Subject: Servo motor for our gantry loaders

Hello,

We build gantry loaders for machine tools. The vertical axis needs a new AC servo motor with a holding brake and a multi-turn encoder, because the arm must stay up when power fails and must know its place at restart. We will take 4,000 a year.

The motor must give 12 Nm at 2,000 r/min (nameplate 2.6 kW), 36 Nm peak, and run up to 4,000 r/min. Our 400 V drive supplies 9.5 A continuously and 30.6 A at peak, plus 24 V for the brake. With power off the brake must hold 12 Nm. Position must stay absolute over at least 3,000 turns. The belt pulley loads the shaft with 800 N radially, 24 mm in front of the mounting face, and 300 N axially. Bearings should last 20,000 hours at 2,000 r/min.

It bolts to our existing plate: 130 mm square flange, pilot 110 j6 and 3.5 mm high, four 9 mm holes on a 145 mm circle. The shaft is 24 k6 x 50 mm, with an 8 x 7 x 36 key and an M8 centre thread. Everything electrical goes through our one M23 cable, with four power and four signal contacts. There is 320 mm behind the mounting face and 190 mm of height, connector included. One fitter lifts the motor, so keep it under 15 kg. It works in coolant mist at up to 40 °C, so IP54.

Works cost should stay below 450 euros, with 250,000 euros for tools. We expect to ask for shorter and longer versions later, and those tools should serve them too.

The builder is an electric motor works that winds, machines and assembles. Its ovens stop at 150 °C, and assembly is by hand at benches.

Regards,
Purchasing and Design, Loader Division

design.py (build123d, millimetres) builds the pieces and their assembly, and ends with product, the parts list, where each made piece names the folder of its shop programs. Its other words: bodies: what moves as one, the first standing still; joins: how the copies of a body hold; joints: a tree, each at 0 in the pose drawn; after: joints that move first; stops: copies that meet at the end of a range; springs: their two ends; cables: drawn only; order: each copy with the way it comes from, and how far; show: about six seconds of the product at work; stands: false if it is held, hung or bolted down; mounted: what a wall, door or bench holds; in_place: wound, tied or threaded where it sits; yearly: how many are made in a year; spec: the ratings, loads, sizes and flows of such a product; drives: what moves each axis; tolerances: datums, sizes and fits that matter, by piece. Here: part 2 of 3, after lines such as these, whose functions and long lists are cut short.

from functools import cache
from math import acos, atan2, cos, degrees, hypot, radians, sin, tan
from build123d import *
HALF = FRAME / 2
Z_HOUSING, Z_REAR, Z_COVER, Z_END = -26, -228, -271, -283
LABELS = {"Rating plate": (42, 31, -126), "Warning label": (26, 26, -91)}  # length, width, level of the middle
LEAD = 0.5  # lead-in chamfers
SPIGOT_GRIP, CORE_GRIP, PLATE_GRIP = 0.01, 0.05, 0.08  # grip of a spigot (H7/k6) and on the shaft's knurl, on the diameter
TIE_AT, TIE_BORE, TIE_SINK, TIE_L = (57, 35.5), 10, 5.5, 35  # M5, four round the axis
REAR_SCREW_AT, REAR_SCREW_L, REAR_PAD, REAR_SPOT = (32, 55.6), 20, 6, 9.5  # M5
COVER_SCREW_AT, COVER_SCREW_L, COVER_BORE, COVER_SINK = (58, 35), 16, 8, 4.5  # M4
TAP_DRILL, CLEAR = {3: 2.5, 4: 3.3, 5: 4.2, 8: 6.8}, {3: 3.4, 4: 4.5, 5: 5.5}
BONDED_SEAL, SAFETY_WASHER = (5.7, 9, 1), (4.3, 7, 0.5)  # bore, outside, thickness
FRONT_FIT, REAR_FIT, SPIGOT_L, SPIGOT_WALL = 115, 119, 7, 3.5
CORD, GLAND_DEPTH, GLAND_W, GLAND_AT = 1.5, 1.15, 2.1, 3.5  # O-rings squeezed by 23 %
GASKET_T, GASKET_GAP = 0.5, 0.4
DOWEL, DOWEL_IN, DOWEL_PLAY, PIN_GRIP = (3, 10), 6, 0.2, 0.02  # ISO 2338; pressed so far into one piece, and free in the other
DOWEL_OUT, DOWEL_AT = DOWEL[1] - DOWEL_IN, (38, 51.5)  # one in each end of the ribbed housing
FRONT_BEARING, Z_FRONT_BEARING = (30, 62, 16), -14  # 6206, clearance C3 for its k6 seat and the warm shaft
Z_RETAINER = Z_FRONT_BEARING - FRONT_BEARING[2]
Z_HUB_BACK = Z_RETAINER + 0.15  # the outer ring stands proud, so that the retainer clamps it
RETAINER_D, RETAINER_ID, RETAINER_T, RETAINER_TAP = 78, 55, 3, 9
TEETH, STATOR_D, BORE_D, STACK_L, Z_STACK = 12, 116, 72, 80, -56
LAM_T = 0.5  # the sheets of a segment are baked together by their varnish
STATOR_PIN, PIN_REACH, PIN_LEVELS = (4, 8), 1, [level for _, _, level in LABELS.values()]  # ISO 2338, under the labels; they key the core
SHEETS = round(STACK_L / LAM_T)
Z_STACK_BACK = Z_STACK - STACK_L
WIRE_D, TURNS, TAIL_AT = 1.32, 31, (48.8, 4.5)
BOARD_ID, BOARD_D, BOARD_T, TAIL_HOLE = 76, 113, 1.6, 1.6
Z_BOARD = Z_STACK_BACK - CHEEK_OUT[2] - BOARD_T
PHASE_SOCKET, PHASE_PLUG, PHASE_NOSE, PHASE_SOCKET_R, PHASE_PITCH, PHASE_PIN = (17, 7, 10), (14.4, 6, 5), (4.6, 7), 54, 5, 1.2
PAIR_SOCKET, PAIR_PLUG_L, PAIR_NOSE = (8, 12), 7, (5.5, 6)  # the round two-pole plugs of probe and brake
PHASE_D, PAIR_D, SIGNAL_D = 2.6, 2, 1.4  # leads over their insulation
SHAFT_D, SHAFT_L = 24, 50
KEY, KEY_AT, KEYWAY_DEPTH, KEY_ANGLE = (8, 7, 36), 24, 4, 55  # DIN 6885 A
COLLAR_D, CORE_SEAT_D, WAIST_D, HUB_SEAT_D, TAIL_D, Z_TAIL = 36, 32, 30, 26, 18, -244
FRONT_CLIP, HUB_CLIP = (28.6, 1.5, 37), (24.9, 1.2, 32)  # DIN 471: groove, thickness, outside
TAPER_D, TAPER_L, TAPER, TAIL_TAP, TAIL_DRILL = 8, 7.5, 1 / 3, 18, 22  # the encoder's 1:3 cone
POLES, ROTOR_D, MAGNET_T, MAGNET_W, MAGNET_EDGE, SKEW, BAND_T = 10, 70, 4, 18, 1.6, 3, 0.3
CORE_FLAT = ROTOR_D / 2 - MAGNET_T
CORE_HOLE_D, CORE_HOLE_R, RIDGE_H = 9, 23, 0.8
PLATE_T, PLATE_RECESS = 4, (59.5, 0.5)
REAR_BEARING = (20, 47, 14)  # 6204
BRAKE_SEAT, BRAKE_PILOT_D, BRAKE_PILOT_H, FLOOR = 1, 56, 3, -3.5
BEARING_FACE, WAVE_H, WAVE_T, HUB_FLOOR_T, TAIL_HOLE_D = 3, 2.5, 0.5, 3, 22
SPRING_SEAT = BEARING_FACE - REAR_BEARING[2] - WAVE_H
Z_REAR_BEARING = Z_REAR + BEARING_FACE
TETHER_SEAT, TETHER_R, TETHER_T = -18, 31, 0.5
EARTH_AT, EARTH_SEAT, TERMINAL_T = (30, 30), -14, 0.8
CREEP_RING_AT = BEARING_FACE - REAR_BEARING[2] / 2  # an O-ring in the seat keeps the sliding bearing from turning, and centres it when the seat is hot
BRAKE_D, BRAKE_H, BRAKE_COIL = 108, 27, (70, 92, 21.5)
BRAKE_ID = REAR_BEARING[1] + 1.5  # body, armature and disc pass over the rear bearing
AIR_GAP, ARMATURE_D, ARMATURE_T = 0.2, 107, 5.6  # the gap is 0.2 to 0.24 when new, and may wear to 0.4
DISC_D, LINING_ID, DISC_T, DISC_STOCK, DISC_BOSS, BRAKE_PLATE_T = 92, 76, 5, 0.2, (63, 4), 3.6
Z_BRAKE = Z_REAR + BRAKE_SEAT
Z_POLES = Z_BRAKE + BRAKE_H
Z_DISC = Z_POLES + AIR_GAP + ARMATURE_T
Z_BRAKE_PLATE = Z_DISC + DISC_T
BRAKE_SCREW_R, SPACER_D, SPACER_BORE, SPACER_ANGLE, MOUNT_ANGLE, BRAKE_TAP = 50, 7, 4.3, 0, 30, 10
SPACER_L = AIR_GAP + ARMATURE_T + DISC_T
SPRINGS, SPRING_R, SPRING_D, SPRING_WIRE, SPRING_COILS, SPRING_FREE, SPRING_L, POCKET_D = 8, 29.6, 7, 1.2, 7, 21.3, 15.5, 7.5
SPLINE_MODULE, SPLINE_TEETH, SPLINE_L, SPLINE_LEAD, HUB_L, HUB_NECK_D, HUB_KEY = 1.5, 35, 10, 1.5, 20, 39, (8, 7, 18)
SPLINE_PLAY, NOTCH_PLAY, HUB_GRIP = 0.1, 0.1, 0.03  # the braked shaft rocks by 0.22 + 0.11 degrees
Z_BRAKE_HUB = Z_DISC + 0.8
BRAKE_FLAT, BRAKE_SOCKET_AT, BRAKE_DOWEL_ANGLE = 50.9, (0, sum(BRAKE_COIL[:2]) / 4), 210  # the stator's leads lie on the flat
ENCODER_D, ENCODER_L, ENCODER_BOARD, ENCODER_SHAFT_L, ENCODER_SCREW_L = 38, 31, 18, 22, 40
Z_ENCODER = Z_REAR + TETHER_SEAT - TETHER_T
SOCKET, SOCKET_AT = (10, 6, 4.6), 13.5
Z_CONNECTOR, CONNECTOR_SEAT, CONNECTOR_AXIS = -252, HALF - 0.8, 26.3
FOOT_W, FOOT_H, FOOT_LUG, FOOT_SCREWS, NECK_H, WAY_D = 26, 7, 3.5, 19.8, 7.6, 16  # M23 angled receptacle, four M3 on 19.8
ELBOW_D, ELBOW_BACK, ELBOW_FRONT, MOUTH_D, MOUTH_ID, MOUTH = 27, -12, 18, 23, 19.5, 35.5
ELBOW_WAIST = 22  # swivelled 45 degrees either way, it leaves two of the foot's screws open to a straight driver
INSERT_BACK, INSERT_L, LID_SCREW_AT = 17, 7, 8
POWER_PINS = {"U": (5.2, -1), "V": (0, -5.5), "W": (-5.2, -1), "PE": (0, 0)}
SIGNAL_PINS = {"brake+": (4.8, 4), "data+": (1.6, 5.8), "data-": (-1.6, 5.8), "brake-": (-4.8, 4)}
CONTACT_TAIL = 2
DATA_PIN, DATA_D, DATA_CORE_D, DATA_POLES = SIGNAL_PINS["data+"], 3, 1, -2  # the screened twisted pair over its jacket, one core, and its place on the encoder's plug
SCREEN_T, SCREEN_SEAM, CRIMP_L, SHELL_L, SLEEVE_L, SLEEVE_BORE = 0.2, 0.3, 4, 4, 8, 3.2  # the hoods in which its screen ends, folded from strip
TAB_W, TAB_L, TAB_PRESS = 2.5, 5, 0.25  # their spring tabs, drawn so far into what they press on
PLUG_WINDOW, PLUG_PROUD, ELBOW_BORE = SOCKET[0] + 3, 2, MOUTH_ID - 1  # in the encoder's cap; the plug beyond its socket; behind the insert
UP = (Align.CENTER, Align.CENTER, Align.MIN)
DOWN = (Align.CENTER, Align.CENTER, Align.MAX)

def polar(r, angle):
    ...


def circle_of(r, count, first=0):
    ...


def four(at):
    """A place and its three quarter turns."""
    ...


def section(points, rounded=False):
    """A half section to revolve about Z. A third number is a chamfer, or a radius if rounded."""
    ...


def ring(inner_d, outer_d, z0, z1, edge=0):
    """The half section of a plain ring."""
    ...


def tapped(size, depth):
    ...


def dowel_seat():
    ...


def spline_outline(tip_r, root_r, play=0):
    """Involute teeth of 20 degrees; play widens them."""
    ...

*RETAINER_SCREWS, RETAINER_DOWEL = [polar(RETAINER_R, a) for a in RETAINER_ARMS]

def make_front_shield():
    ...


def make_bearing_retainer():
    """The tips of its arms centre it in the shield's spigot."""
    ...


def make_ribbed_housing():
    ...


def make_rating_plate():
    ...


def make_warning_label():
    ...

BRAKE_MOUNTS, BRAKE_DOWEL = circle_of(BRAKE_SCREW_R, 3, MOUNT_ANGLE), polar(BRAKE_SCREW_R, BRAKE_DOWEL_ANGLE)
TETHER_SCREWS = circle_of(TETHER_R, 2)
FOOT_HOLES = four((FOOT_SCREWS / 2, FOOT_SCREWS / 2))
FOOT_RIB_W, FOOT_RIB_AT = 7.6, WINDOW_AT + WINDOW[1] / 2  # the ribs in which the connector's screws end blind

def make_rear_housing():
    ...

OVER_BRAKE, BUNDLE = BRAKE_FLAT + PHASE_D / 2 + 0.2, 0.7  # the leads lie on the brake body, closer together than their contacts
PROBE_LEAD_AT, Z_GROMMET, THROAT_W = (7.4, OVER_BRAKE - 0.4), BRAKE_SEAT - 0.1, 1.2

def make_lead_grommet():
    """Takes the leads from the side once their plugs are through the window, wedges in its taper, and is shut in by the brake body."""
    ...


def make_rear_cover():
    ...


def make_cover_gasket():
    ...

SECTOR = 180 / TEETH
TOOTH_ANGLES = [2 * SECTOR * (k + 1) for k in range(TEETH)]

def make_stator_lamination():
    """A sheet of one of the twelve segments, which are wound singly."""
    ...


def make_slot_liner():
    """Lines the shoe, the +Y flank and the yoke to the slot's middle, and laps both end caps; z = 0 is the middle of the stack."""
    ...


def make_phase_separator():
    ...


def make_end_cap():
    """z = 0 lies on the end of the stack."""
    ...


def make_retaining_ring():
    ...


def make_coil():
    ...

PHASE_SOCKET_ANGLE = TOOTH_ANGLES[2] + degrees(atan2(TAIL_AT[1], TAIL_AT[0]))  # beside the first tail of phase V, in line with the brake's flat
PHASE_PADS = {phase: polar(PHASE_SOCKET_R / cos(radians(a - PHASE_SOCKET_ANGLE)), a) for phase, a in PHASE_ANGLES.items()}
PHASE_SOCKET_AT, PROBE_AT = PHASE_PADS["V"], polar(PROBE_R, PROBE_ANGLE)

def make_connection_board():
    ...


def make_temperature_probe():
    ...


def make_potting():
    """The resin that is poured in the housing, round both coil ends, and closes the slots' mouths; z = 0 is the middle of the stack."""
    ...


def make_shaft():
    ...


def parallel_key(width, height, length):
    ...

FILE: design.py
def core_outline():
    """Ten flats for the magnets, with a ridge between each two."""
    edge = MAGNET_W / 2 + 0.1
    pole = [(CORE_FLAT + RIDGE_H, -edge), (CORE_FLAT, -edge), (CORE_FLAT, edge), (CORE_FLAT + RIDGE_H, edge)]
    return [polar(hypot(x, y), degrees(atan2(y, x)) + 360 * k / POLES) for k in range(POLES) for x, y in pole]


CORE_HOLES = circle_of(CORE_HOLE_R, POLES, SKEW / 2)  # the rear half of the sheets is turned over on the same stacking pins, which sets the skew


def make_rotor_lamination():
    with BuildPart() as p:
        with BuildSketch():
            Polygon(*core_outline(), align=None)
            Circle((CORE_SEAT_D - CORE_GRIP) / 2, mode=Mode.SUBTRACT)
            with Locations(*CORE_HOLES):
                Circle(CORE_HOLE_D / 2, mode=Mode.SUBTRACT)
        extrude(amount=LAM_T)
    return p.part


def make_magnet():
    crown = polar(ROTOR_D / 2, 8)
    with BuildPart() as p:
        with BuildSketch():
            with BuildLine():
                Polyline(crown, (CORE_FLAT + MAGNET_EDGE, MAGNET_W / 2), (CORE_FLAT, MAGNET_W / 2), (CORE_FLAT, -MAGNET_W / 2), (CORE_FLAT + MAGNET_EDGE, -MAGNET_W / 2), (crown[0], -crown[1]))
                ThreePointArc(crown, (ROTOR_D / 2, 0), (crown[0], -crown[1]))
            make_face()
        extrude(amount=STACK_L / 2)
    return p.part


def make_band():
    with BuildPart() as p:
        revolve(ring(ROTOR_D, ROTOR_D + 2 * BAND_T, -2, STACK_L + 2), Axis.Z)
    return p.part


PLATE_BORE = CORE_SEAT_D - PLATE_GRIP


def make_balance_plate():
    """z = 0 lies on the core; the recess lets the rim press."""
    with BuildPart() as p:
        revolve(section([(PLATE_RECESS[0] / 2, 0), (ROTOR_D / 2, 0, 0.3), (ROTOR_D / 2, PLATE_T, LEAD), (PLATE_BORE / 2, PLATE_T, LEAD), (PLATE_BORE / 2, PLATE_RECESS[1], LEAD),
                         (PLATE_RECESS[0] / 2, PLATE_RECESS[1])]), Axis.Z)
    return p.part


# ================================================================ brake
SPACERS, SPRING_PLACES = circle_of(BRAKE_SCREW_R, 3, SPACER_ANGLE), circle_of(SPRING_R, SPRINGS)
POCKET_DEPTH = SPRING_L - AIR_GAP
NOTCH_W, NOTCH_FOOT = SPACER_D + NOTCH_PLAY, BRAKE_SCREW_R - 0.5
SPLINE_TIP, SPLINE_ROOT = SPLINE_MODULE * (SPLINE_TEETH / 2 + 1), SPLINE_MODULE * (SPLINE_TEETH / 2 - 1.25)
HUB_BORE, HUB_KEYWAY, HUB_KEYWAY_W = HUB_SEAT_D - HUB_GRIP, HUB_SEAT_D / 2 + 3.3, HUB_KEY[0] + 0.04  # DIN 6885 for shafts of 22 to 30
BRAKE_RECESS, BRAKE_SOCKET_HOLE = BRAKE_PILOT_H + 0.5, PAIR_SOCKET[0] + 0.1


def make_brake_body():
    with BuildPart() as p:
        revolve(section([(BRAKE_ID / 2, BRAKE_RECESS), (BRAKE_PILOT_D / 2, BRAKE_RECESS), (BRAKE_PILOT_D / 2, 0, LEAD), (BRAKE_D / 2, 0, LEAD), (BRAKE_D / 2, BRAKE_H, LEAD), (BRAKE_ID / 2, BRAKE_H, LEAD)]), Axis.Z)
        revolve(ring(*BRAKE_COIL[:2], BRAKE_H - BRAKE_COIL[2], BRAKE_H), Axis.Z, mode=Mode.SUBTRACT)
        with Locations(*[(x, y, BRAKE_H) for x, y in SPRING_PLACES]):
            Hole(POCKET_D / 2, POCKET_DEPTH)
        with Locations(*[(x, y, BRAKE_H) for x, y in SPACERS], *[Location((x, y, 0), (180, 0, 0)) for x, y in BRAKE_MOUNTS]):
            add(tapped(4, BRAKE_TAP), mode=Mode.SUBTRACT)
        with Locations(Location((*BRAKE_DOWEL, 0), (180, 0, 0))):
            add(dowel_seat(), mode=Mode.SUBTRACT)
        with Locations(BRAKE_SOCKET_AT):
            Hole(BRAKE_SOCKET_HOLE / 2)
        split(bisect_by=Plane.XZ.offset(-BRAKE_FLAT))
    return p.part


def make_brake_coil():
    with BuildPart() as p:
        revolve(ring(BRAKE_COIL[0] + 0.8, BRAKE_COIL[1] - 0.8, 0, BRAKE_COIL[2] - 0.5, 0.6), Axis.Z)
    return p.part


def armature_outline(notch_w=NOTCH_W):
    """Three radial notches find the spacers wherever these stand."""
    with BuildSketch() as s:
        Circle(ARMATURE_D / 2)
        with PolarLocations(NOTCH_FOOT + 5, 3, SPACER_ANGLE):
            SlotCenterToCenter(10, notch_w, mode=Mode.SUBTRACT)
        with Locations((0, BRAKE_FLAT - 0.5)):
            Rectangle(ARMATURE_D, 10, align=(Align.CENTER, Align.MIN), mode=Mode.SUBTRACT)
        Circle(BRAKE_ID / 2, mode=Mode.SUBTRACT)
    return s.sketch


def make_armature():
    with BuildPart() as p:
        extrude(armature_outline(), ARMATURE_T, dir=(0, 0, 1))
    return p.part


def brake_plate_outline():
    with BuildSketch() as s:
        Circle(DISC_D / 2 + 2)
        with PolarLocations(BRAKE_SCREW_R - 6, 3, SPACER_ANGLE):
            RectangleRounded(24, 18, 4)
        Circle(LINING_ID / 2 - 1, mode=Mode.SUBTRACT)
    return s.sketch


def make_brake_plate():
    with BuildPart() as p:
        extrude(brake_plate_outline(), BRAKE_PLATE_T, dir=(0, 0, 1))
        with Locations(*SPACERS):
            Hole(CLEAR[4] / 2)
    return p.part


def make_brake_spacer():
    with BuildPart() as p:
        revolve(section([(SPACER_BORE / 2, 0), (SPACER_D / 2, 0), (SPACER_D / 2, SPACER_L, 0.3), (SPACER_BORE / 2, SPACER_L)]), Axis.Z)
    return p.part


def make_brake_spring():
    with BuildPart() as p:
        revolve(ring(SPRING_D - 2 * SPRING_WIRE, SPRING_D, 0, SPRING_L), Axis.Z)
    return p.part


def disc_moulding():
    """z = 0 is the middle of the rim, which alone rubs. The boss lengthens the spline, and has its lead-in."""
    face, web, top = DISC_T / 2 + DISC_STOCK, DISC_T / 2 - 0.5, DISC_T / 2 + DISC_BOSS[1]
    with BuildPart() as p:
        revolve(section([(SPLINE_ROOT + 0.1, -web), (LINING_ID / 2 - 1, -web), (LINING_ID / 2 + 0.4, -face), (DISC_D / 2 - 0.05, -face), (DISC_D / 2, 0),
                         (DISC_D / 2 - 0.05, face), (LINING_ID / 2 + 0.4, face), (LINING_ID / 2 - 1, web), (DISC_BOSS[0] / 2 + 0.3, web, LEAD), (DISC_BOSS[0] / 2, top),
                         (SPLINE_ROOT + 1.7, top), (SPLINE_ROOT + 0.2, top - SPLINE_LEAD), (SPLINE_ROOT, 0)]), Axis.Z)
    return p.part


def disc_spline():
    return spline_outline(SPLINE_TIP + 0.3, SPLINE_ROOT + 0.45, SPLINE_PLAY)


def make_friction_disc():
    """Faced on both sides, as its thickness sets the air gap."""
    with BuildPart() as p:
        add(disc_moulding())
        for side in (-1, 1):
            revolve(ring(LINING_ID - 2, DISC_D + 2, side * DISC_T / 2, side * DISC_T), Axis.Z, mode=Mode.SUBTRACT)
        extrude(disc_spline(), 2 * DISC_T, both=True, mode=Mode.SUBTRACT)
    return p.part


def make_brake_hub():
    """z = 0 is the end that enters the disc."""
    with BuildPart() as p:
        revolve(section([(HUB_BORE / 2, 0, LEAD), (SPLINE_TIP, 0, SPLINE_LEAD), (SPLINE_TIP, SPLINE_L, LEAD), (HUB_NECK_D / 2, SPLINE_L), (HUB_NECK_D / 2, HUB_L, LEAD), (HUB_BORE / 2, HUB_L, LEAD)]), Axis.Z)
        extrude(spline_outline(SPLINE_TIP + 0.05, SPLINE_ROOT), HUB_L, dir=(0, 0, 1), mode=Mode.INTERSECT)
        Box(HUB_KEYWAY, HUB_KEYWAY_W, HUB_L, align=(Align.MIN, Align.CENTER, Align.MIN), mode=Mode.SUBTRACT)
    return p.part


# ================================================================ bought parts
def bearing_ring(size, outer):
    """A sealed deep-groove bearing; the outer ring carries the row of balls and both seals. z = 0 is the back."""
    bore, outside, width = size
    pitch_r, ball_r = (bore + outside) / 4, 0.14 * (outside - bore)
    inner_land, outer_land = 2 * pitch_r - 1.2 * ball_r, 2 * pitch_r + 1.2 * ball_r
    with BuildPart() as p:
        revolve(ring(outer_land, outside, 0, width, 0.6) if outer else ring(bore, inner_land, 0, width, 0.6), Axis.Z)
        with Locations((0, 0, width / 2)):
            Torus(pitch_r, ball_r) if outer else Torus(pitch_r, ball_r + 0.05, mode=Mode.SUBTRACT)
        for z in (0.7, width - 1.3) if outer else ():
            revolve(ring(inner_land + 0.2, outer_land + 1, z, z + 0.6), Axis.Z)
    return p.part


def circlip(groove_d, thickness, outside_d):
    with BuildPart() as p:
        with BuildSketch():
            with Locations((0.5, 0)):
                Circle(outside_d / 2 - 0.7)
            eyes = [polar(groove_d / 2 + 2.6, 180 + side * 12) for side in (-1, 1)]
            with Locations(*eyes):
                Circle(2.4)
            Circle(groove_d / 2, mode=Mode.SUBTRACT)
            Rectangle(outside_d, 2.4, align=(Align.MAX, Align.CENTER), mode=Mode.SUBTRACT)
            with Locations(*eyes):
                Circle(1, mode=Mode.SUBTRACT)
        extrude(amount=thickness)
    return p.part


def make_wave_spring():
    """Four waves, drawn 0.2 higher than their room."""
    rise = (WAVE_H + 0.2 - WAVE_T) / 2
    rims = [Edge.make_spline([(*polar(r, a), rise - 0.1 + rise * cos(radians(4 * a))) for a in range(0, 360, 15)], periodic=True) for r in (REAR_BEARING[1] / 2 - 3.4, REAR_BEARING[1] / 2 - 0.4)]
    with BuildPart() as p:
        add(Solid.extrude(Face.make_surface_from_curves(*rims), (0, 0, WAVE_T)))
    return p.part


def o_ring(bore):
    with BuildPart() as p:
        Torus((bore + CORD) / 2, CORD / 2)
    return p.part


def washer(bore, outside, thickness):
    with BuildPart() as p:
        revolve(ring(bore, outside, 0, thickness), Axis.Z)
    return p.part


def socket_screw(size, length):
    """ISO 4762."""
    head, key = {3: (5.5, 2.5), 4: (7, 3), 5: (8.5, 4)}[size]
    with BuildPart() as p:
        revolve(section([(0, -length), (size / 2, -length, 0.12 * size), (size / 2, 0), (head / 2, 0), (head / 2, size, size / 10), (0, size)]), Axis.Z)
        with BuildSketch(Plane.XY.offset(size)):
            RegularPolygon(key / 2, 6, major_radius=False)
        extrude(amount=-0.55 * size, mode=Mode.SUBTRACT)
    return p.part


def dowel(d, length):
    """ISO 2338."""
    with BuildPart() as p:
        revolve(section([(0, 0), (d / 2, 0, d / 10), (d / 2, length, d / 10), (0, length)]), Axis.Z)
    return p.part


# Plugs and sockets; z = 0 is a socket's mouth, and its plug comes from +Z.
def make_phase_plug():
    """The nose has a key off its middle, and a bevel."""
    with BuildPart() as p:
        with BuildSketch():
            RectangleRounded(PHASE_PLUG[0], PHASE_NOSE[0], 1)
            with Locations((PHASE_PITCH / 2, 0)):
                Rectangle(1.6, PHASE_PLUG[1] / 2, align=(Align.CENTER, Align.MIN))
        extrude(amount=-PHASE_NOSE[1])
        chamfer(p.faces().sort_by(Axis.Z)[0].edges(), 0.3)
        with BuildSketch():
            RectangleRounded(*PHASE_PLUG[:2], 1)
        extrude(amount=PHASE_PLUG[2])
    return p.part


def make_phase_socket():
    with BuildPart() as p:
        Box(*PHASE_SOCKET, align=DOWN)
        add(make_phase_plug(), mode=Mode.SUBTRACT)
        with Locations((0, 0, -PHASE_SOCKET[2])), GridLocations(PHASE_PITCH, 0, 3, 1):
            Cylinder(PHASE_PIN / 2, BOARD_T, align=DOWN)
    return p.part


def make_pair_plug():
    (nose_d, nose_l), r = PAIR_NOSE, PAIR_SOCKET[0] / 2
    with BuildPart() as p:
        revolve(section([(0, -nose_l), (nose_d / 2, -nose_l, LEAD), (nose_d / 2, 0), (r, 0), (r, PAIR_PLUG_L, 1), (0, PAIR_PLUG_L)]), Axis.Z)
        Box(1.2, nose_d / 2 + 0.6, nose_l - 1, align=(Align.CENTER, Align.MIN, Align.MAX))  # its key
    return p.part


def make_pair_socket():
    with BuildPart() as p:
        revolve(section([(0, -PAIR_SOCKET[1]), (PAIR_SOCKET[0] / 2, -PAIR_SOCKET[1]), (PAIR_SOCKET[0] / 2, 0, 0.3), (0, 0)]), Axis.Z)
        add(make_pair_plug(), mode=Mode.SUBTRACT)
    return p.part


def make_earth_terminal():
    with BuildPart() as p:
        Cylinder(4, TERMINAL_T, align=UP)
        Box(3.6, 8, TERMINAL_T, align=(Align.CENTER, Align.MIN, Align.MIN))
        with BuildSketch(Plane.XZ.offset(-6)):
            with Locations((0, 1.9)):
                Circle(1.9)
        extrude(amount=-5)
        Hole(2.15)
    return p.part


# The encoder; z = 0 is its front, and it reaches toward -Z.
def make_encoder_body():
    """With the spring tether that keeps it from turning."""
    r = ENCODER_D / 2
    with BuildPart() as p:
        revolve(section([(5.05, 0), (r, 0, LEAD), (r, 4 - ENCODER_BOARD), (r - 1, 4 - ENCODER_BOARD), (r - 1, -ENCODER_BOARD), (r - 2.5, -ENCODER_BOARD), (r - 2.5, -11), (5.05, -11)]), Axis.Z)
        with BuildSketch():
            Circle(r - 2)
            RectangleRounded(2 * TETHER_R + 9, 16, 4)
            Circle(9, mode=Mode.SUBTRACT)
            with Locations(*circle_of(r + 3.5, 2)):
                RectangleRounded(6, 10, 1.5, mode=Mode.SUBTRACT)
            with Locations(*TETHER_SCREWS):
                SlotOverall(8, CLEAR[3], rotation=90, mode=Mode.SUBTRACT)
        extrude(amount=TETHER_T)
    return p.part


def make_encoder_shaft():
    """The cone, the hollow shaft and the code disc."""
    mouth, inside = Z_TAIL - Z_ENCODER, TAPER_L - 1
    with BuildPart() as p:
        revolve(section([(2.1, mouth + inside), ((TAPER_D - TAPER * inside) / 2, mouth + inside), (TAPER_D / 2, mouth), (TAPER_D / 2, 1), (5, 1), (5, -14), (15, -14), (15, -15),
                         (5, -15), (5, -ENCODER_SHAFT_L), (2.1, -ENCODER_SHAFT_L)]), Axis.Z)
    return p.part


def make_encoder_board():
    """With its chips and the keyed four-pole socket; z = 0 is its parts side."""
    with BuildPart() as p:
        revolve(ring(12, ENCODER_D - 2, 0, BOARD_T), Axis.Z)
        for at, size in (((0, -11.5), (7, 7, 1.2)), ((11.5, 0), (4, 8, 1.6)), ((-11.5, 0), (5, 6, 1.6)), ((0, SOCKET_AT), (SOCKET[0] + 1.6, SOCKET[1] + 1, SOCKET[2] + 1.4))):
            with Locations(at):
                Box(*size, align=DOWN)
        with Locations((0, SOCKET_AT - SOCKET[1] / 2 + 0.5, -0.7)):
            add(make_encoder_plug(), mode=Mode.SUBTRACT)
    return p.part


def make_encoder_plug():
    with BuildPart() as p:
        Box(SOCKET[0], SOCKET[1] + PLUG_PROUD, SOCKET[2] - 0.6, align=(Align.CENTER, Align.MIN, Align.MAX))
        Box(2, SOCKET[1] + PLUG_PROUD, SOCKET[2], align=(Align.CENTER, Align.MIN, Align.MAX))
    return p.part


def crimp_barrel():
    """Closes on the braid, which is folded back over the jacket; z = 0 is the inside of a hood's end."""
    return revolve(ring(DATA_D, DATA_D + 2 * SCREEN_T, 0, CRIMP_L), Axis.Z, mode=Mode.PRIVATE)


def spring_tab(wall, face, z):
    """Rises along X from a hood's wall, and presses on that face at level z; both its slopes lead in."""
    crest = face + TAB_PRESS
    back = [(wall, z + TAB_L + 0.5), (wall + SCREEN_T, z + TAB_L), (crest, z), (crest - 0.4, z - 0.8)]
    with BuildPart() as p:
        with BuildSketch(Plane.XZ):
            Polygon(*back[::-1], *((x - SCREEN_T, level) for x, level in back), align=None)
        extrude(amount=TAB_W / 2, both=True)
    return p.part


def make_screen_shell():
    """Leads the screen to both sides of the cap's window; z = 0 is the back of the encoder's plug, and the cable leaves along Z."""
    width, _, height = SOCKET
    window = ((ENCODER_D / 2 - 0.5) ** 2 - (PLUG_WINDOW / 2) ** 2) ** 0.5 - PLUG_END[0]
    tab = spring_tab(width / 2 + SCREEN_T, PLUG_WINDOW / 2, window)
    with BuildPart() as p:
        with BuildSketch(Plane.XY.offset(SHELL_L + SCREEN_T)):
            Rectangle(width + 2 * SCREEN_T, height + 2 * SCREEN_T)
        extrude(amount=-SHELL_L - PLUG_PROUD)
        with Locations((0, 0, SHELL_L)):  # shut over the data poles, open over the probe's
            Box(width, height, SHELL_L + PLUG_PROUD, align=DOWN, mode=Mode.SUBTRACT)
            Box(width / 2, height, SCREEN_T, align=(Align.MIN, Align.CENTER, Align.MIN), mode=Mode.SUBTRACT)
        with Locations((DATA_POLES, 0, SHELL_L)):
            add(crimp_barrel())
            Hole(DATA_D / 2)
            Box(SCREEN_SEAM, height, 2 * (SHELL_L + PLUG_PROUD), align=(Align.CENTER, Align.MIN, Align.CENTER), mode=Mode.SUBTRACT)
        with PolarLocations(0, 2):
            add(tab)
    return p.part


def make_encoder_cap():
    r, back = ENCODER_D / 2, ENCODER_BOARD - ENCODER_L
    with BuildPart() as p:
        revolve(section([(r - 1, 4), (r, 4), (r, back, 1), (4.5, back), (4.5, back + 1), (r - 1, back + 1)]), Axis.Z)
        with Locations((0, r, -BOARD_T)):
            Box(PLUG_WINDOW, 8, SOCKET[2] + 2, align=DOWN, mode=Mode.SUBTRACT)
    return p.part


# The connector; its origin is the middle of its seat.
def make_connector_foot():
    seat = Plane((0, 0, 0), x_dir=(1, 0, 0), z_dir=(0, 1, 0))
    with BuildPart() as p:
        with BuildSketch(seat):
            RectangleRounded(FOOT_W, FOOT_W, 3)
        extrude(amount=FOOT_H)
        chamfer(p.faces().sort_by(Axis.Y)[-1].edges(), 0.6)
        for d, height in ((21.5, NECK_H), (19, NECK_H + 5)):  # the neck that the elbow swivels on
            with BuildSketch(seat):
                Circle(d / 2)
            extrude(amount=height)
        with BuildSketch(seat.offset(FOOT_LUG)):
            with PolarLocations(hypot(*FOOT_HOLES[0]) + 3, 4, 45):
                SlotCenterToCenter(6, 6.2)
        extrude(amount=FOOT_H, mode=Mode.SUBTRACT)
        with BuildSketch(seat):
            Circle(WAY_D / 2)
            with Locations(*FOOT_HOLES):
                Circle(1.6)
        extrude(amount=NECK_H + 5, mode=Mode.SUBTRACT)
        with BuildSketch(seat):
            Circle(9 + CORD / 2 + GLAND_W / 2)
            Circle(9 + CORD / 2 - GLAND_W / 2, mode=Mode.SUBTRACT)
        extrude(amount=GLAND_DEPTH, mode=Mode.SUBTRACT)
    return p.part


def lid_screw():
    with BuildPart() as p:
        Cylinder(2, 3.2, align=UP)
        fillet(p.edges().sort_by(Axis.Z)[-1], 0.7)
        with BuildSketch(Plane.XY.offset(3.2)):
            RegularPolygon(0.75, 6, major_radius=False)
        extrude(amount=-0.8, mode=Mode.SUBTRACT)
    return p.part


def make_connector_elbow():
    """Square at the back, flowing into the round M23 x 1 mouth; the origin is where its two axes cross."""
    r, waist, bottom = ELBOW_D / 2, ELBOW_WAIST, NECK_H - CONNECTOR_AXIS
    with BuildPart() as p:
        for z, width, low, high, radius in ((ELBOW_BACK, waist - 2, -14.5, 12.4, 2.5), (ELBOW_BACK + 2, waist, -16, 13.2, 3), (2, waist, -16.5, 13.4, 5.5), (11, 25.4, -15, 13.4, 10),
                                            (ELBOW_FRONT, 26.4, -13.2, 13.2, 13)):
            with BuildSketch(Plane.XY.offset(z)):
                with Locations((0, (low + high) / 2)):
                    RectangleRounded(width, high - low, radius)
        loft(ruled=True)
        with BuildSketch(Plane.XY.offset(ELBOW_BACK + 2.2)):  # the seam of its lid
            Rectangle(ELBOW_D, 2 * ELBOW_D)
            with Locations((0, -1.4)):
                RectangleRounded(waist - 0.6, 28.6, 2.8, mode=Mode.SUBTRACT)
        extrude(amount=0.3, mode=Mode.SUBTRACT)
        with Locations(*[Plane((side * LID_SCREW_AT, 11, ELBOW_BACK + 4.7), z_dir=(0, 1, 0)) for side in (-1, 1)]):  # the heads of the lid's two screws
            add(lid_screw())
        with BuildSketch(Plane.ZX.offset(12)):  # the rib that shows the key's side
            with Locations((ELBOW_FRONT - 4, 0)):
                SlotOverall(6, 1.6)
        extrude(amount=1.8)
        with BuildSketch(Plane.XY):
            Polygon((0, bottom), (waist / 2 - 0.5, bottom), (waist / 2 - 0.1, bottom + 1), (waist / 2 - 0.1, -6), (0, -6), align=None)
        revolve(axis=Axis.Y)
        with BuildSketch(Plane.ZY):  # a raised cheek on each side
            with Locations((ELBOW_BACK - 2, -5)):
                Circle(11)
            with Locations((ELBOW_BACK + 1.5, -11)):
                Rectangle(20, 20, align=Align.MIN, mode=Mode.INTERSECT)
        extrude(amount=waist / 2 + 0.7, both=True)
        revolve(section([(0, ELBOW_FRONT - 1), (r - 1.4, ELBOW_FRONT - 1), (r - 1.4, ELBOW_FRONT + 1), (r - 0.8, ELBOW_FRONT + 1, 0.3), (r - 0.8, ELBOW_FRONT + 3.5, LEAD), (MOUTH_D / 2, ELBOW_FRONT + 3.5),
                         (MOUTH_D / 2, MOUTH - 3), (MOUTH_D / 2 - 0.5, MOUTH - 2.5), (MOUTH_D / 2 - 0.5, MOUTH, 0.3), (0, MOUTH)]), Axis.Z)
        revolve(section([(0, ELBOW_BACK + 2), (ELBOW_BORE / 2, ELBOW_BACK + 2), (ELBOW_BORE / 2, INSERT_BACK), (MOUTH_ID / 2, INSERT_BACK), (MOUTH_ID / 2, MOUTH + 1), (0, MOUTH + 1)]), Axis.Z, mode=Mode.SUBTRACT)
        with BuildSketch(Plane.XZ):
            Circle(19 / 2)
        extrude(amount=-bottom, mode=Mode.SUBTRACT)
        with Locations((0, MOUTH_ID / 2, INSERT_BACK + INSERT_L)):  # keys the cable's plug
            Box(2, 1.2, MOUTH - INSERT_BACK - INSERT_L - 1, align=UP)
    return p.part


def sleeve_outline(wall=0):
    with BuildSketch() as s:
        with Locations((0, DATA_PIN[1])):
            SlotCenterToCenter(2 * DATA_PIN[0], SLEEVE_BORE + 2 * wall)
    return s.sketch


def make_connector_insert():
    with BuildPart() as p:
        with BuildSketch():
            Circle(MOUTH_ID / 2)
            with Locations((0, MOUTH_ID / 2)):
                Rectangle(2.2, 1.4, mode=Mode.SUBTRACT)
            for pins, d in ((POWER_PINS, 2), (SIGNAL_PINS, 1)):
                with Locations(*pins.values()):
                    Circle((d + 1) / 2, mode=Mode.SUBTRACT)
        extrude(amount=INSERT_L)
        with BuildSketch():  # a collar round the data contacts carries the screen sleeve
            add(sleeve_outline())
            with Locations(SIGNAL_PINS["data+"], SIGNAL_PINS["data-"]):
                Circle(1, mode=Mode.SUBTRACT)
        extrude(amount=-CONTACT_TAIL)
    return p.part

def make_screen_sleeve():
    """Covers the data cores up to the insert, and leads the screen to the elbow's bore; z = 0 lies on the insert, and the cable leaves along Z."""
    tab = spring_tab(hypot(*DATA_PIN) + SLEEVE_BORE / 2 + SCREEN_T, ELBOW_BORE / 2, CONTACT_TAIL)
    with BuildPart() as p:
        extrude(sleeve_outline(SCREEN_T), SLEEVE_L + SCREEN_T)
        extrude(sleeve_outline(), SLEEVE_L, mode=Mode.SUBTRACT)
        with Locations((0, DATA_PIN[1], SLEEVE_L)):
            add(crimp_barrel())
            Hole(DATA_D / 2)
            Box(SCREEN_SEAM, SLEEVE_BORE, 2 * SLEEVE_L, align=(Align.CENTER, Align.MIN, Align.CENTER), mode=Mode.SUBTRACT)
        with Locations(*[Rot(0, 0, degrees(atan2(DATA_PIN[1], side * DATA_PIN[0]))) for side in (-1, 1)]):
            add(tab)
    return p.part


def contact(d):
    """A crimp pin; z = 0 is the back of the insert."""
    tip, barrel = MOUTH - INSERT_BACK - 2.5, (d + 1) / 2
    with BuildPart() as p:
        revolve(section([(0, -CONTACT_TAIL), (barrel, -CONTACT_TAIL), (barrel, INSERT_L), (d / 2, INSERT_L), (d / 2, tip, 0.45 * d), (0, tip)], True), Axis.Z)
    return p.part


# ================================================================ places
MOTOR = Location(Plane((0, 0, HALF), x_dir=(0, 1, 0), z_dir=(1, 0, 0)))


def at(z, xy=(0, 0), turn=0, flip=False):
    """At level z and place xy, turned about its own axis; flip points its Z to the rear."""
    return MOTOR * Location((*xy, z), (0, 0, turn)) * Location((0, 0, 0), (180 * flip, 0, 0))


def on_rotor(z, xy=(0, 0), turn=0, flip=False):
    return MOTOR * Location((0, 0, 0), (0, 0, KEY_ANGLE)) * MOTOR.inverse() * at(z, xy, turn, flip)


def on_top(y, z, x=0):
    """With its Z pointing up."""
    return MOTOR * Location(Plane((x, y, z), x_dir=(0, 0, 1), z_dir=(0, 1, 0)))


def world(x, y, z):
    return [round(z, 2), round(x, 2), round(y + HALF, 2)]


Z_MIDDLE = Z_STACK - STACK_L / 2
Z_ENCODER_BOARD = Z_ENCODER - ENCODER_BOARD - BOARD_T
PLUG_AT, Z_PLUG = SOCKET_AT - SOCKET[1] / 2 + 0.5, Z_ENCODER_BOARD - 0.7
PLUG_END = (PLUG_AT + SOCKET[1] + PLUG_PROUD, Z_PLUG - SOCKET[2] / 2)
ELBOW_Y, Z_INSERT = CONNECTOR_SEAT + CONNECTOR_AXIS, Z_CONNECTOR + INSERT_BACK
Z_COVER_SEAT, Z_EARTH_SEAT = Z_END + COVER_SINK, Z_REAR + EARTH_SEAT - TERMINAL_T
Z_PHASE_MOUTH, Z_PROBE_MOUTH, Z_BRAKE_MOUTH = Z_BOARD - PHASE_SOCKET[2], Z_BOARD - PAIR_SOCKET[1], Z_POLES - BRAKE_COIL[2] - PAIR_SOCKET[1]
PAIR_MOUTHS = [(Z_PROBE_MOUTH, PROBE_AT), (Z_BRAKE_MOUTH, BRAKE_SOCKET_AT)]
DOWELS = [(Z_HOUSING - DOWEL_IN, DOWEL_AT), (Z_REAR - DOWEL_OUT, DOWEL_AT), (Z_HUB_BACK - DOWEL_OUT, RETAINER_DOWEL), (Z_BRAKE - DOWEL_OUT, BRAKE_DOWEL)]
ROW = SHEETS // 2
EARTH_TURN = 60

if __name__ == "__main__":
    sheet, cap, liner, coil, stator_ring = make_stator_lamination(), make_end_cap(), make_slot_liner(), make_coil(), make_retaining_ring()
    core, magnet, balance_plate, spring, spacer = make_rotor_lamination(), make_magnet(), make_balance_plate(), make_brake_spring(), make_brake_spacer()
    power_pin, signal_pin, bonded_seal, safety_washer = contact(2), contact(1), washer(*BONDED_SEAL), washer(*SAFETY_WASHER)
    screw, pin, pair_socket, pair_plug, separator = cache(socket_screw), cache(dowel), make_pair_socket(), make_pair_plug(), make_phase_separator()
    assembly = Compound(children=[
        at(0) * make_front_shield(),  # Front shield-1
        at(Z_HOUSING) * make_ribbed_housing(),  # Ribbed housing-1
        at(Z_REAR) * make_rear_housing(),  # Rear housing-1
        at(Z_COVER) * make_rear_cover(),  # Rear cover-1
        at(Z_COVER + (GASKET_GAP - GASKET_T) / 2) * make_cover_gasket(),  # Cover gasket-1
        on_top(HALF, LABELS["Rating plate"][2]) * make_rating_plate(),  # Rating plate-1
        on_top(HALF, LABELS["Warning label"][2]) * make_warning_label(),  # Warning label-1
        at(Z_HOUSING - GLAND_AT) * o_ring(FRONT_FIT - 2 * CORD),  # Front O-ring-1
        at(Z_REAR + GLAND_AT) * o_ring(REAR_FIT - 2 * CORD),  # Rear O-ring-1
        at(Z_REAR + CREEP_RING_AT) * o_ring(REAR_BEARING[1]),  # Bearing O-ring-1
        *[at(z, xy) * pin(*DOWEL) for z, xy in DOWELS],  # Dowel
        *[on_top(STATOR_D / 2 - PIN_REACH, level) * pin(*STATOR_PIN) for level in PIN_LEVELS],  # Stator pin
        *[at(-TIE_SINK, xy) * screw(5, TIE_L) for xy in four(TIE_AT)],  # Shield screw
        *[at(Z_REAR - REAR_PAD, xy, flip=True) * bonded_seal for xy in four(REAR_SCREW_AT)],  # Bonded seal
        *[at(Z_REAR - REAR_PAD - BONDED_SEAL[2], xy, flip=True) * screw(5, REAR_SCREW_L) for xy in four(REAR_SCREW_AT)],  # Housing screw
        *[at(z, xy, flip=True) * safety_washer for z, xy in (*((Z_COVER_SEAT, xy) for xy in four(COVER_SCREW_AT)), (Z_EARTH_SEAT, EARTH_AT))],  # Safety washer
        *[at(Z_COVER_SEAT - SAFETY_WASHER[2], xy, flip=True) * screw(4, COVER_SCREW_L) for xy in four(COVER_SCREW_AT)],  # Cover screw
        at(Z_REAR) * make_lead_grommet(),  # Lead grommet-1
        on_rotor(0) * make_shaft(),  # Shaft-1
        on_rotor(KEY_AT, (SHAFT_D / 2 - KEYWAY_DEPTH, 0)) * parallel_key(*KEY),  # Output key-1
        on_rotor(Z_STACK) * balance_plate,  # Balance plate-1
        on_rotor(Z_STACK_BACK, flip=True) * balance_plate,  # Balance plate-2
        *[on_rotor(Z_MIDDLE - row * STACK_L / 2, turn=row * SKEW + 360 * k / POLES) * magnet for row in (0, 1) for k in range(POLES)],  # Magnet
        on_rotor(Z_STACK_BACK) * make_band(),  # Band-1
        on_rotor(Z_RETAINER) * bearing_ring(FRONT_BEARING, False),  # Front bearing inner-1
        at(Z_RETAINER) * bearing_ring(FRONT_BEARING, True),  # Front bearing outer-1
        on_rotor(Z_FRONT_BEARING) * circlip(*FRONT_CLIP),  # Bearing circlip-1
        at(Z_RETAINER - RETAINER_T) * make_bearing_retainer(),  # Bearing retainer-1
        *[at(Z_RETAINER - RETAINER_T, xy, flip=True) * screw(4, 10) for xy in RETAINER_SCREWS],  # Retainer screw
        on_rotor(Z_REAR_BEARING - REAR_BEARING[2]) * bearing_ring(REAR_BEARING, False),  # Rear bearing inner-1
        at(Z_REAR_BEARING - REAR_BEARING[2]) * bearing_ring(REAR_BEARING, True),  # Rear bearing outer-1
        at(Z_REAR + SPRING_SEAT) * make_wave_spring(),  # Wave spring-1
        on_rotor(Z_BRAKE_HUB) * make_brake_hub(),  # Brake hub-1
        on_rotor(Z_BRAKE_HUB + HUB_L / 2, (HUB_SEAT_D / 2 - KEYWAY_DEPTH, 0)) * parallel_key(*HUB_KEY),  # Hub key-1
        on_rotor(Z_BRAKE_HUB - HUB_CLIP[1]) * circlip(*HUB_CLIP),  # Hub circlip-1
        on_rotor(Z_DISC + DISC_T / 2) * make_friction_disc(),  # Friction disc-1
        at(Z_BRAKE) * make_brake_body(),  # Brake body-1
        at(Z_POLES - BRAKE_COIL[2]) * make_brake_coil(),  # Brake coil-1
        at(Z_POLES + AIR_GAP) * make_armature(),  # Armature-1
        at(Z_BRAKE_PLATE) * make_brake_plate(),  # Brake plate-1
        *[at(Z_POLES - POCKET_DEPTH, xy) * spring for xy in SPRING_PLACES],  # Brake spring
        *[at(Z_POLES, xy) * spacer for xy in SPACERS],  # Brake spacer
        *[at(Z_BRAKE_PLATE + BRAKE_PLATE_T, xy) * screw(4, 20) for xy in SPACERS],  # Brake plate screw
        *[at(Z_REAR + FLOOR, xy, flip=True) * screw(4, 12) for xy in BRAKE_MOUNTS],  # Brake screw
        at(Z_ENCODER) * make_encoder_body(),  # Encoder body-1
        on_rotor(Z_ENCODER) * make_encoder_shaft(),  # Encoder shaft-1
        at(Z_ENCODER_BOARD) * make_encoder_board(),  # Encoder board-1
        at(Z_ENCODER - ENCODER_BOARD) * make_encoder_cap(),  # Encoder cap-1
        at(Z_PLUG, (0, PLUG_AT)) * make_encoder_plug(),  # Encoder plug-1
        at(PLUG_END[1], (0, PLUG_END[0])) * Rot(-90, 0, 0) * make_screen_shell(),  # Screen shell-1
        on_rotor(Z_ENCODER - ENCODER_SHAFT_L, flip=True) * screw(4, ENCODER_SCREW_L),  # Encoder screw-1
        *[at(Z_ENCODER, xy, flip=True) * screw(3, 6) for xy in TETHER_SCREWS],  # Tether screw
        at(Z_REAR + EARTH_SEAT, EARTH_AT, EARTH_TURN + 180, flip=True) * make_earth_terminal(),  # Earth terminal-1
        at(Z_EARTH_SEAT - SAFETY_WASHER[2], EARTH_AT, flip=True) * screw(4, 8),  # Earth screw-1
        at(Z_CONNECTOR, (0, CONNECTOR_SEAT)) * make_connector_foot(),  # Connector foot-1
        at(Z_CONNECTOR, (0, ELBOW_Y)) * make_connector_elbow(),  # Connector elbow-1
        at(Z_INSERT, (0, ELBOW_Y)) * make_connector_insert(),  # Connector insert-1
        at(Z_INSERT, (0, ELBOW_Y), 180, flip=True) * make_screen_sleeve(),  # Screen sleeve-1
        *[at(Z_INSERT, (x, ELBOW_Y + y)) * power_pin for x, y in POWER_PINS.values()],  # Power contact
        *[at(Z_INSERT, (x, ELBOW_Y + y)) * signal_pin for x, y in SIGNAL_PINS.values()],  # Signal contact
        on_top(CONNECTOR_SEAT + GLAND_DEPTH / 2, Z_CONNECTOR) * o_ring(18),  # Connector O-ring-1
        *[on_top(CONNECTOR_SEAT + FOOT_LUG, Z_CONNECTOR + z, x) * screw(3, 8) for x, z in FOOT_HOLES],  # Connector screw
        at(Z_MIDDLE) * make_potting(),  # Potting-1
        at(Z_BOARD) * make_connection_board(),  # Connection board-1
        at(Z_BOARD, PROBE_AT) * make_temperature_probe(),  # Temperature probe-1
        at(Z_PHASE_MOUTH, PHASE_SOCKET_AT, PHASE_SOCKET_ANGLE + 90, flip=True) * make_phase_socket(),  # Phase socket-1
        at(Z_PHASE_MOUTH, PHASE_SOCKET_AT, PHASE_SOCKET_ANGLE + 90, flip=True) * make_phase_plug(),  # Phase plug-1
        *[at(z, xy, flip=True) * pair_socket for z, xy in PAIR_MOUTHS],  # Pair socket
        *[at(z, xy, flip=True) * pair_plug for z, xy in PAIR_MOUTHS],  # Pair plug
        at(Z_STACK) * stator_ring,  # Retaining ring-1
        at(Z_STACK_BACK, flip=True) * stator_ring,  # Retaining ring-2
        *[at(Z_MIDDLE, turn=a) * coil for a in TOOTH_ANGLES],  # Coil
        *[at(z, turn=a, flip=z < Z_STACK) * cap for a in TOOTH_ANGLES for z in (Z_STACK_BACK, Z_STACK)],  # End cap
        *[at(Z_MIDDLE, turn=a, flip=flip) * liner for a in TOOTH_ANGLES for flip in (False, True)],  # Slot liner
        *[at(Z_MIDDLE, turn=a + SECTOR) * separator for a in TOOTH_ANGLES],  # Phase separator
        *[on_rotor(Z_MIDDLE + (-k if row else k) * LAM_T, turn=row * SKEW, flip=row == 1) * core for row in (0, 1) for k in range(ROW)],  # Rotor lamination
        *[at(Z_STACK_BACK + k * LAM_T, turn=a) * sheet for a in TOOTH_ANGLES for k in range(SHEETS)],  # Stator lamination
    ])


# ================================================================ product
FRONT, BACK, ABOVE, BELOW = [1, 0, 0], [-1, 0, 0], [0, 0, 1], [0, 0, -1]


def copies(piece, count, first=1):
    return [f"{piece}-{k}" for k in range(first, first + count)]


def outward(angle):
    return [0, *(round(v, 4) for v in polar(1, angle))]


def put(names, way, travel):
    return {"put": [names] if isinstance(names, str) else names, "from": way, "travel": travel}


def stack(sheets, way):
    """Laminations, laid one on the other."""
    return [{"put": sheets[:1]}, *(put(sheet, way, 2) for sheet in sheets[1:])]


def lead(d, colour, *points):
    """A wire on the frame through (x, y, z, direction) of the motor's own axes."""
    return {"d": d, "finish": f"{colour} plastic", "through": [["frame", world(x, y, z), [way[2], way[0], way[1]]] for x, y, z, way in points]}


REARWARD, FORWARD, UPWARD, DOWNWARD = (0, 0, -1), (0, 0, 1), (0, 1, 0), (0, -1, 0)
RISER = {"U": 2.5, "V": 5, "W": 2.5, "PE": 1.2, "brake+": -3, "brake-": -3, "data": -5.5}  # where each wire climbs into the elbow
PINS = POWER_PINS | SIGNAL_PINS
DATA_BEND, DATA_LOOP = 3.5 * DATA_D, (35, 7)  # the encoder lead's turn of slack: the height of its middle, and its pitch
PHASE_LOOP, PROBE_LOOP = (36, 153), (30, 25)  # the slack in the encoder's chamber: the radius on which a loop comes back, and the angle at which it turns
UNDER_WAY = 48.8  # the height at which the phases come back under the connector
PROBE_POLE = 2.5  # the probe's place on the encoder's plug


def to_contact(name, d):
    (x, y), z, bend = PINS[name], Z_CONNECTOR + RISER[name], 3.2 * d
    return [(BUNDLE * x, OVER_BRAKE + 3.2 * PHASE_D, z, UPWARD), (x, ELBOW_Y + y - bend, z, UPWARD), (x, ELBOW_Y + y, z + bend, FORWARD), (x, ELBOW_Y + y, Z_INSERT - CONTACT_TAIL, FORWARD)]


def loop(r, z, first, back_r, last):
    """Slack that follows the chamber's wall from the first angle to the last, and turns inward there."""
    way = 1 if last > first else -1
    along = lambda angle, sense: (*polar(sense * way, angle + 90), 0)
    middle, bend = (r + back_r) / 2, (r - back_r) / 2
    tip = polar(hypot(middle, bend), last + way * degrees(atan2(bend, middle)))
    return [*((*polar(r, a), z, along(a, 1)) for a in (first, (first + last) / 2, last)), (*tip, z, (*polar(-1, last), 0)), (*polar(back_r, last), z, along(last, -1))]


def phase_lead(name, colour):
    x, bend, step = BUNDLE * PINS[name][0], 3.2 * PHASE_D, "WVU".index(name) * (PHASE_D + 0.1)
    z, low, riser = Z_REAR + FLOOR - bend - step, UNDER_WAY - step, Z_CONNECTOR + RISER[name]
    return lead(PHASE_D, colour, (*PHASE_PADS[name], Z_PHASE_MOUTH - PHASE_PLUG[2], REARWARD), (x, OVER_BRAKE, Z_DISC, REARWARD), (x, OVER_BRAKE, z + bend, REARWARD),
                *loop(OVER_BRAKE, z, 90 + degrees((bend - x) / OVER_BRAKE), PHASE_LOOP[0] - step / 2, PHASE_LOOP[1]),
                (x - bend, low, riser, (1, 0, 0)), (x, low + bend, riser, UPWARD), *to_contact(name, PHASE_D))


def probe_lead():
    (x, r), bend, (plug_y, z) = PROBE_LEAD_AT, 3.3 * PAIR_D, PLUG_END
    return lead(PAIR_D, "yellow", (*PROBE_AT, Z_PROBE_MOUTH - PAIR_PLUG_L, REARWARD), (x, r, Z_DISC, REARWARD), (x, r, z + bend, REARWARD),
                *loop(r, z, 90 - degrees((x + bend) / r), *PROBE_LOOP), (PROBE_POLE + bend, plug_y + 2 + bend, z, (-1, 0, 0)),
                (PROBE_POLE, plug_y + 2, z, DOWNWARD), (PROBE_POLE, *PLUG_END, DOWNWARD))


def encoder_lead():
    """One turn of slack, on the side away from the phases' loop, lets the plug be drawn; then it climbs the back of the way."""
    (plug_y, z), (middle, pitch), y, riser = PLUG_END, DATA_LOOP, ELBOW_Y + DATA_PIN[1], Z_CONNECTOR + RISER["data"]
    climb = pitch / radians(360) / DATA_BEND
    turn = [(DATA_POLES + DATA_BEND * (1 - cos(radians(a))), middle + DATA_BEND * sin(radians(a)), z + pitch * a / 360, (*polar(1, 90 - a), climb if a else 0)) for a in range(0, 361, 90)]
    return lead(DATA_D, "purple", (DATA_POLES, plug_y, z, UPWARD), *turn, (0, FOOT_RIB_AT + DATA_D, riser, UPWARD), (0, y - DATA_BEND, riser, UPWARD),
                (0, y, riser + DATA_BEND, FORWARD), (0, y, Z_INSERT - SLEEVE_L, FORWARD))


def data_core(side, colour):
    """The end of one core, which leaves the twist only inside the screen sleeve."""
    y = ELBOW_Y + DATA_PIN[1]
    return lead(DATA_CORE_D, colour, (side * DATA_CORE_D / 2, y, Z_INSERT - SLEEVE_L, FORWARD), (side * DATA_PIN[0], y, Z_INSERT - CONTACT_TAIL, FORWARD))


SEGMENTS = [copies("Stator lamination", SHEETS, k * SHEETS + 1) for k in range(TEETH)]
CORE_ROWS = [copies("Rotor lamination", ROW, row * ROW + 1) for row in (0, 1)]
CORE = CORE_ROWS[1][::-1] + CORE_ROWS[0]
MAGNETS = [(f"Magnet-{row * POLES + k + 1}", row, KEY_ANGLE + row * SKEW + 360 * k / POLES) for row in (0, 1) for k in range(POLES)]
CONTACTS = copies("Power contact", 4) + copies("Signal contact", 4)
ENCODER = ["Encoder body-1", "Encoder shaft-1", "Encoder board-1", "Encoder cap-1"]
ENCODER_NAME = "absolute multi-turn encoder 38 mm, 20 + 12 bit, 7 to 12 V 0.5 W, two-wire, cone 1:3"
CONNECTOR_NAME = "M23 angled swivel receptacle, 4 contacts 630 V 30 A and 4 contacts 250 V 7 A, with a screen sleeve for one pair, IP67"
ENCODER_PLUG_NAME = "keyed crimp plug, 4 poles, 2 mm pitch, with screen shell, on the encoder maker's screened twisted pair"
PHASE_PLUG_NAME = "keyed latching plug and board header, 3 poles, 5 mm pitch, 630 V 16 A, 35 A peak, 150 deg C"
PAIR_PLUG_NAME = "keyed snap-in round plug and socket 8 mm, 2 poles, 60 V 4 A, 150 deg C"
EARTH_WAY = (*polar(1, EARTH_TURN + 90), 0)
SPIGOT_LANDS = (GLAND_AT - GLAND_W, GLAND_AT + GLAND_W)  # on both sides of the O-ring
BLACK, STEEL, BLACKENED = "#1b1b1d paint", "steel", "blackened steel"


def made(folder, material, finish, **more):
    return {"folder": folder, "material": material, "finish": finish, **more}


def bought(name, material, finish, grams, **more):
    return {"bought": name, "material": material, "finish": finish, "grams": grams, **more}


def cap_screw(size, length, finish=BLACKENED):
    return {"bought": f"ISO4762 M{size}x{length}", "finish": finish}


product = {
    "name": "AC servo motor, 130 mm flange, 12 Nm, with brake and multi-turn encoder",
    "yearly": 4000,
    "pieces": {
        "Front shield": made("front_shield", "aluminium A356", "aluminium", inside=BLACK),  # painted black all over but for its machined faces
        "Ribbed housing": made("ribbed_housing", "aluminium 6063-T6", BLACK),
        "Rear housing": made("rear_housing", "aluminium A380", BLACK),
        "Rear cover": made("rear_cover", "aluminium A380", "#c3c7b7 paint"),
        "Cover gasket": made("cover_gasket", "rubber NBR", "black rubber"),
        "Lead grommet": made("lead_grommet", "silicone", "#a5432d rubber"),
        "Rating plate": made("rating_plate", "PET", "#dcdde0 plastic"),
        "Warning label": made("warning_label", "PET", "#dcdde0 plastic"),
        "Bearing retainer": made("bearing_retainer", "structural steel S355", "zinc steel"),
        "Shaft": made("shaft", "steel C45", STEEL),
        "Rotor lamination": made("rotor_lamination", "electrical steel M400-50A", STEEL),
        "Balance plate": made("balance_plate", "aluminium 6061-T6", "aluminium"),
        "Stator lamination": made("stator_lamination", "electrical steel M400-50A", STEEL),
        "End cap": made("end_cap", "PPS-GF40", "#d9cfae plastic"),
        "Slot liner": made("slot_liner", "PPSU", "#efe9d5 plastic", flexible=True),
        "Phase separator": made("phase_separator", "PPSU", "#efe9d5 plastic"),
        "Retaining ring": made("retaining_ring", "PPS-GF40", "#d9cfae plastic"),
        "Connection board": made("connection_board", "FR4", "green plastic"),
        "Brake body": made("brake_body", "mild steel S235", "zinc steel"),
        "Armature": made("armature", "mild steel S235", BLACKENED),
        "Brake plate": made("brake_plate", "mild steel S235", BLACKENED),
        "Brake spacer": made("brake_spacer", "free-cutting steel 11SMnPb30", BLACKENED),
        "Brake spring": made("brake_spring", "spring steel", STEEL),
        "Friction disc": made("friction_disc", "bakelite", "#5b4632 plastic"),
        "Brake hub": made("brake_hub", "steel C45", STEEL),
        # Only the wire, resin and tape of coils, potting and band are bought; the maker winds and pours them
        "Coil": bought(f"enamelled copper wire {WIRE_D} mm, class 200, {TURNS} turns wound on the tooth, 0.09 ohm, 9.5 A", "copper", "copper", 83),
        "Potting": bought("filled epoxy potting resin, class F", "epoxy resin", "#e6e1d3 plastic", 230),
        "Band": bought("glass banding tape 0.1 x 20 in epoxy, three layers", "glass fibre", "#c9c58a plastic", 10),
        "Magnet": bought("NdFeB N42UH loaf magnet 18 x 4 x 40", "NdFeB", "nickel", 18),
        "Brake coil": bought("self-bonded brake coil 24 V 24 W, class F, 850 turns of 0.45 mm", "copper", "copper", 306),
        "Temperature probe": bought("PT1000 winding temperature sensor 3 x 10 with leads, reinforced insulation", "ceramic", "white plastic", 0.2),
        "Front bearing inner": bought("ball bearing 6206-2RZ/C3 30 x 62 x 16", "steel", STEEL, 65),
        "Front bearing outer": bought("ball bearing 6206-2RZ/C3 30 x 62 x 16", "steel", STEEL, 135),
        "Rear bearing inner": bought("ball bearing 6204-2RZ 20 x 47 x 14", "steel", STEEL, 32),
        "Rear bearing outer": bought("ball bearing 6204-2RZ 20 x 47 x 14", "steel", STEEL, 74),
        "Wave spring": bought("bearing preload wave spring washer 40 x 46 x 0.5, four waves, free height 3.6, 130 N at 2.5", "spring steel", BLACKENED, 2, flexible=True),
        "Bearing circlip": bought("circlip DIN 471 30 x 1.5", "spring steel", BLACKENED, 3, flexible=True),
        "Hub circlip": bought("circlip DIN 471 26 x 1.2", "spring steel", BLACKENED, 2, flexible=True),
        "Output key": bought("parallel key DIN 6885 A 8 x 7 x 36", "steel C45", STEEL, 15),
        "Hub key": bought("parallel key DIN 6885 A 8 x 7 x 18", "steel C45", STEEL, 7),
        "Front O-ring": {"bought": f"ORING {FRONT_FIT - 2 * CORD:g}x{CORD}", "material": "rubber FKM", "finish": "black rubber"},
        "Rear O-ring": {"bought": f"ORING {REAR_FIT - 2 * CORD:g}x{CORD}", "material": "rubber FKM", "finish": "black rubber"},
        "Bearing O-ring": {"bought": f"ORING {REAR_BEARING[1]}x{CORD}", "material": "rubber FKM", "finish": "black rubber"},
        "Dowel": {"bought": "ISO2338 {}x{}".format(*DOWEL), "finish": STEEL},
        "Stator pin": {"bought": "ISO2338 {}x{}".format(*STATOR_PIN), "finish": STEEL},
        "Phase socket": bought(PHASE_PLUG_NAME, "PA6-GF30 V0", "black plastic", 2),
        "Phase plug": bought(PHASE_PLUG_NAME, "PA6-GF30 V0", "black plastic", 2),
        "Pair socket": bought(PAIR_PLUG_NAME, "PA6-GF30 V0", "black plastic", 1),
        "Pair plug": bought(PAIR_PLUG_NAME, "PA6-GF30 V0", "black plastic", 1),
        "Connector O-ring": {"bought": f"ORING 18x{CORD}", "material": "rubber FKM", "finish": "black rubber"},
        "Bonded seal": bought("bonded seal washer M5, 5.7 x 9 x 1, steel with an FKM lip", "steel", "zinc steel", 0.3),
        "Safety washer": bought("serrated safety washer S4, 4.3 x 7 x 0.5", "spring steel", "zinc steel", 0.1),  # bites through the paint, and so earths the cover
        "Encoder body": bought(ENCODER_NAME, "aluminium", "aluminium", 42),
        "Encoder shaft": bought(ENCODER_NAME, "stainless steel", "stainless steel", 16),
        "Encoder board": bought(ENCODER_NAME, "FR4", "green plastic", 6),
        "Encoder cap": bought(ENCODER_NAME, "aluminium", "aluminium", 6),
        "Encoder plug": bought(ENCODER_PLUG_NAME, "PA6", "white plastic", 1),
        "Screen shell": bought(ENCODER_PLUG_NAME, "phosphor bronze", "tin", 0.5, flexible=True),
        "Earth terminal": bought("ring terminal M4, 1.5 mm2", "copper", "tin", 1),
        "Connector foot": bought(CONNECTOR_NAME, "zinc", "nickel", 22),
        "Connector elbow": bought(CONNECTOR_NAME, "zinc", "nickel", 75),
        "Connector insert": bought(CONNECTOR_NAME, "PBT-GF30 V0", "#8a6a2c plastic", 3),
        "Screen sleeve": bought(CONNECTOR_NAME, "phosphor bronze", "nickel", 0.4, flexible=True),
        "Power contact": bought(CONNECTOR_NAME, "brass", "gold", 1),
        "Signal contact": bought(CONNECTOR_NAME, "brass", "gold", 0.3),
        # Screws without a safety washer go in with thread locker.
        "Shield screw": cap_screw(5, TIE_L), "Housing screw": cap_screw(5, REAR_SCREW_L), "Cover screw": cap_screw(4, COVER_SCREW_L),
        "Retainer screw": cap_screw(4, 10, "stainless steel"), "Brake plate screw": cap_screw(4, 20), "Brake screw": cap_screw(4, 12),
        "Encoder screw": cap_screw(4, ENCODER_SCREW_L), "Tether screw": cap_screw(3, 6), "Earth screw": cap_screw(4, 8, "zinc steel"),
        "Connector screw": cap_screw(3, 8, "stainless steel"),
    },
    "bodies": {
        "frame": ["Front shield-1", "Ribbed housing-1", "Rear housing-1"],
        "rotor": ["Shaft-1", "Output key-1", *copies("Balance plate", 2), *copies("Magnet", 2 * POLES), "Band-1", "Front bearing inner-1", "Bearing circlip-1", "Rear bearing inner-1",
                  "Brake hub-1", "Hub key-1", "Hub circlip-1", "Friction disc-1", "Encoder shaft-1", "Encoder screw-1", *CORE_ROWS[0], *CORE_ROWS[1]],  # the disc also floats along its spline
        "armature": ["Armature-1"],
    },
    "joints": [
        {"name": "shaft", "type": "hinge", "on": "frame", "moves": "rotor", "at": world(0, 0, Z_RETAINER), "axis": FRONT, "after": {"brake": AIR_GAP}},
        {"name": "brake", "type": "slide", "on": "frame", "moves": "armature", "at": world(0, 0, Z_DISC), "axis": BACK, "range": [0, AIR_GAP]},
    ],
    "stops": [{"joint": "brake", "at": 0, "between": ["Armature-1", "Friction disc-1"]}, {"joint": "brake", "at": AIR_GAP, "between": ["Armature-1", "Brake body-1"]}],
    # Eight springs of 90 N; two friction faces at 42 mm hold 24 Nm with 0.4, 18 Nm with 0.3, and the rated 12 Nm down to 0.2.
    # At 155 deg C and 21.6 V the coil pulls 1250 N across 0.3, 990 N across 0.35, and 800 N across 0.4, where the springs push 690 N.
    "springs": [{"copy": f"Brake spring-{k + 1}", "from": ["frame", world(*xy, Z_POLES - POCKET_DEPTH)], "to": ["armature", world(*xy, Z_POLES + AIR_GAP)]} for k, xy in enumerate(SPRING_PLACES)],
    # With magnets at 100 deg C, 124 turns a phase give 12.7 Nm at 9.5 A and 36 Nm at 30.6 A; rated load at 4000 r/min takes 343 V.
    "drives": [{"joint": "shaft", "by": ["Coil-1", "Magnet-1"], "rated": 12, "peak": 36, "speed": 4000 * 6, "brake": True}],
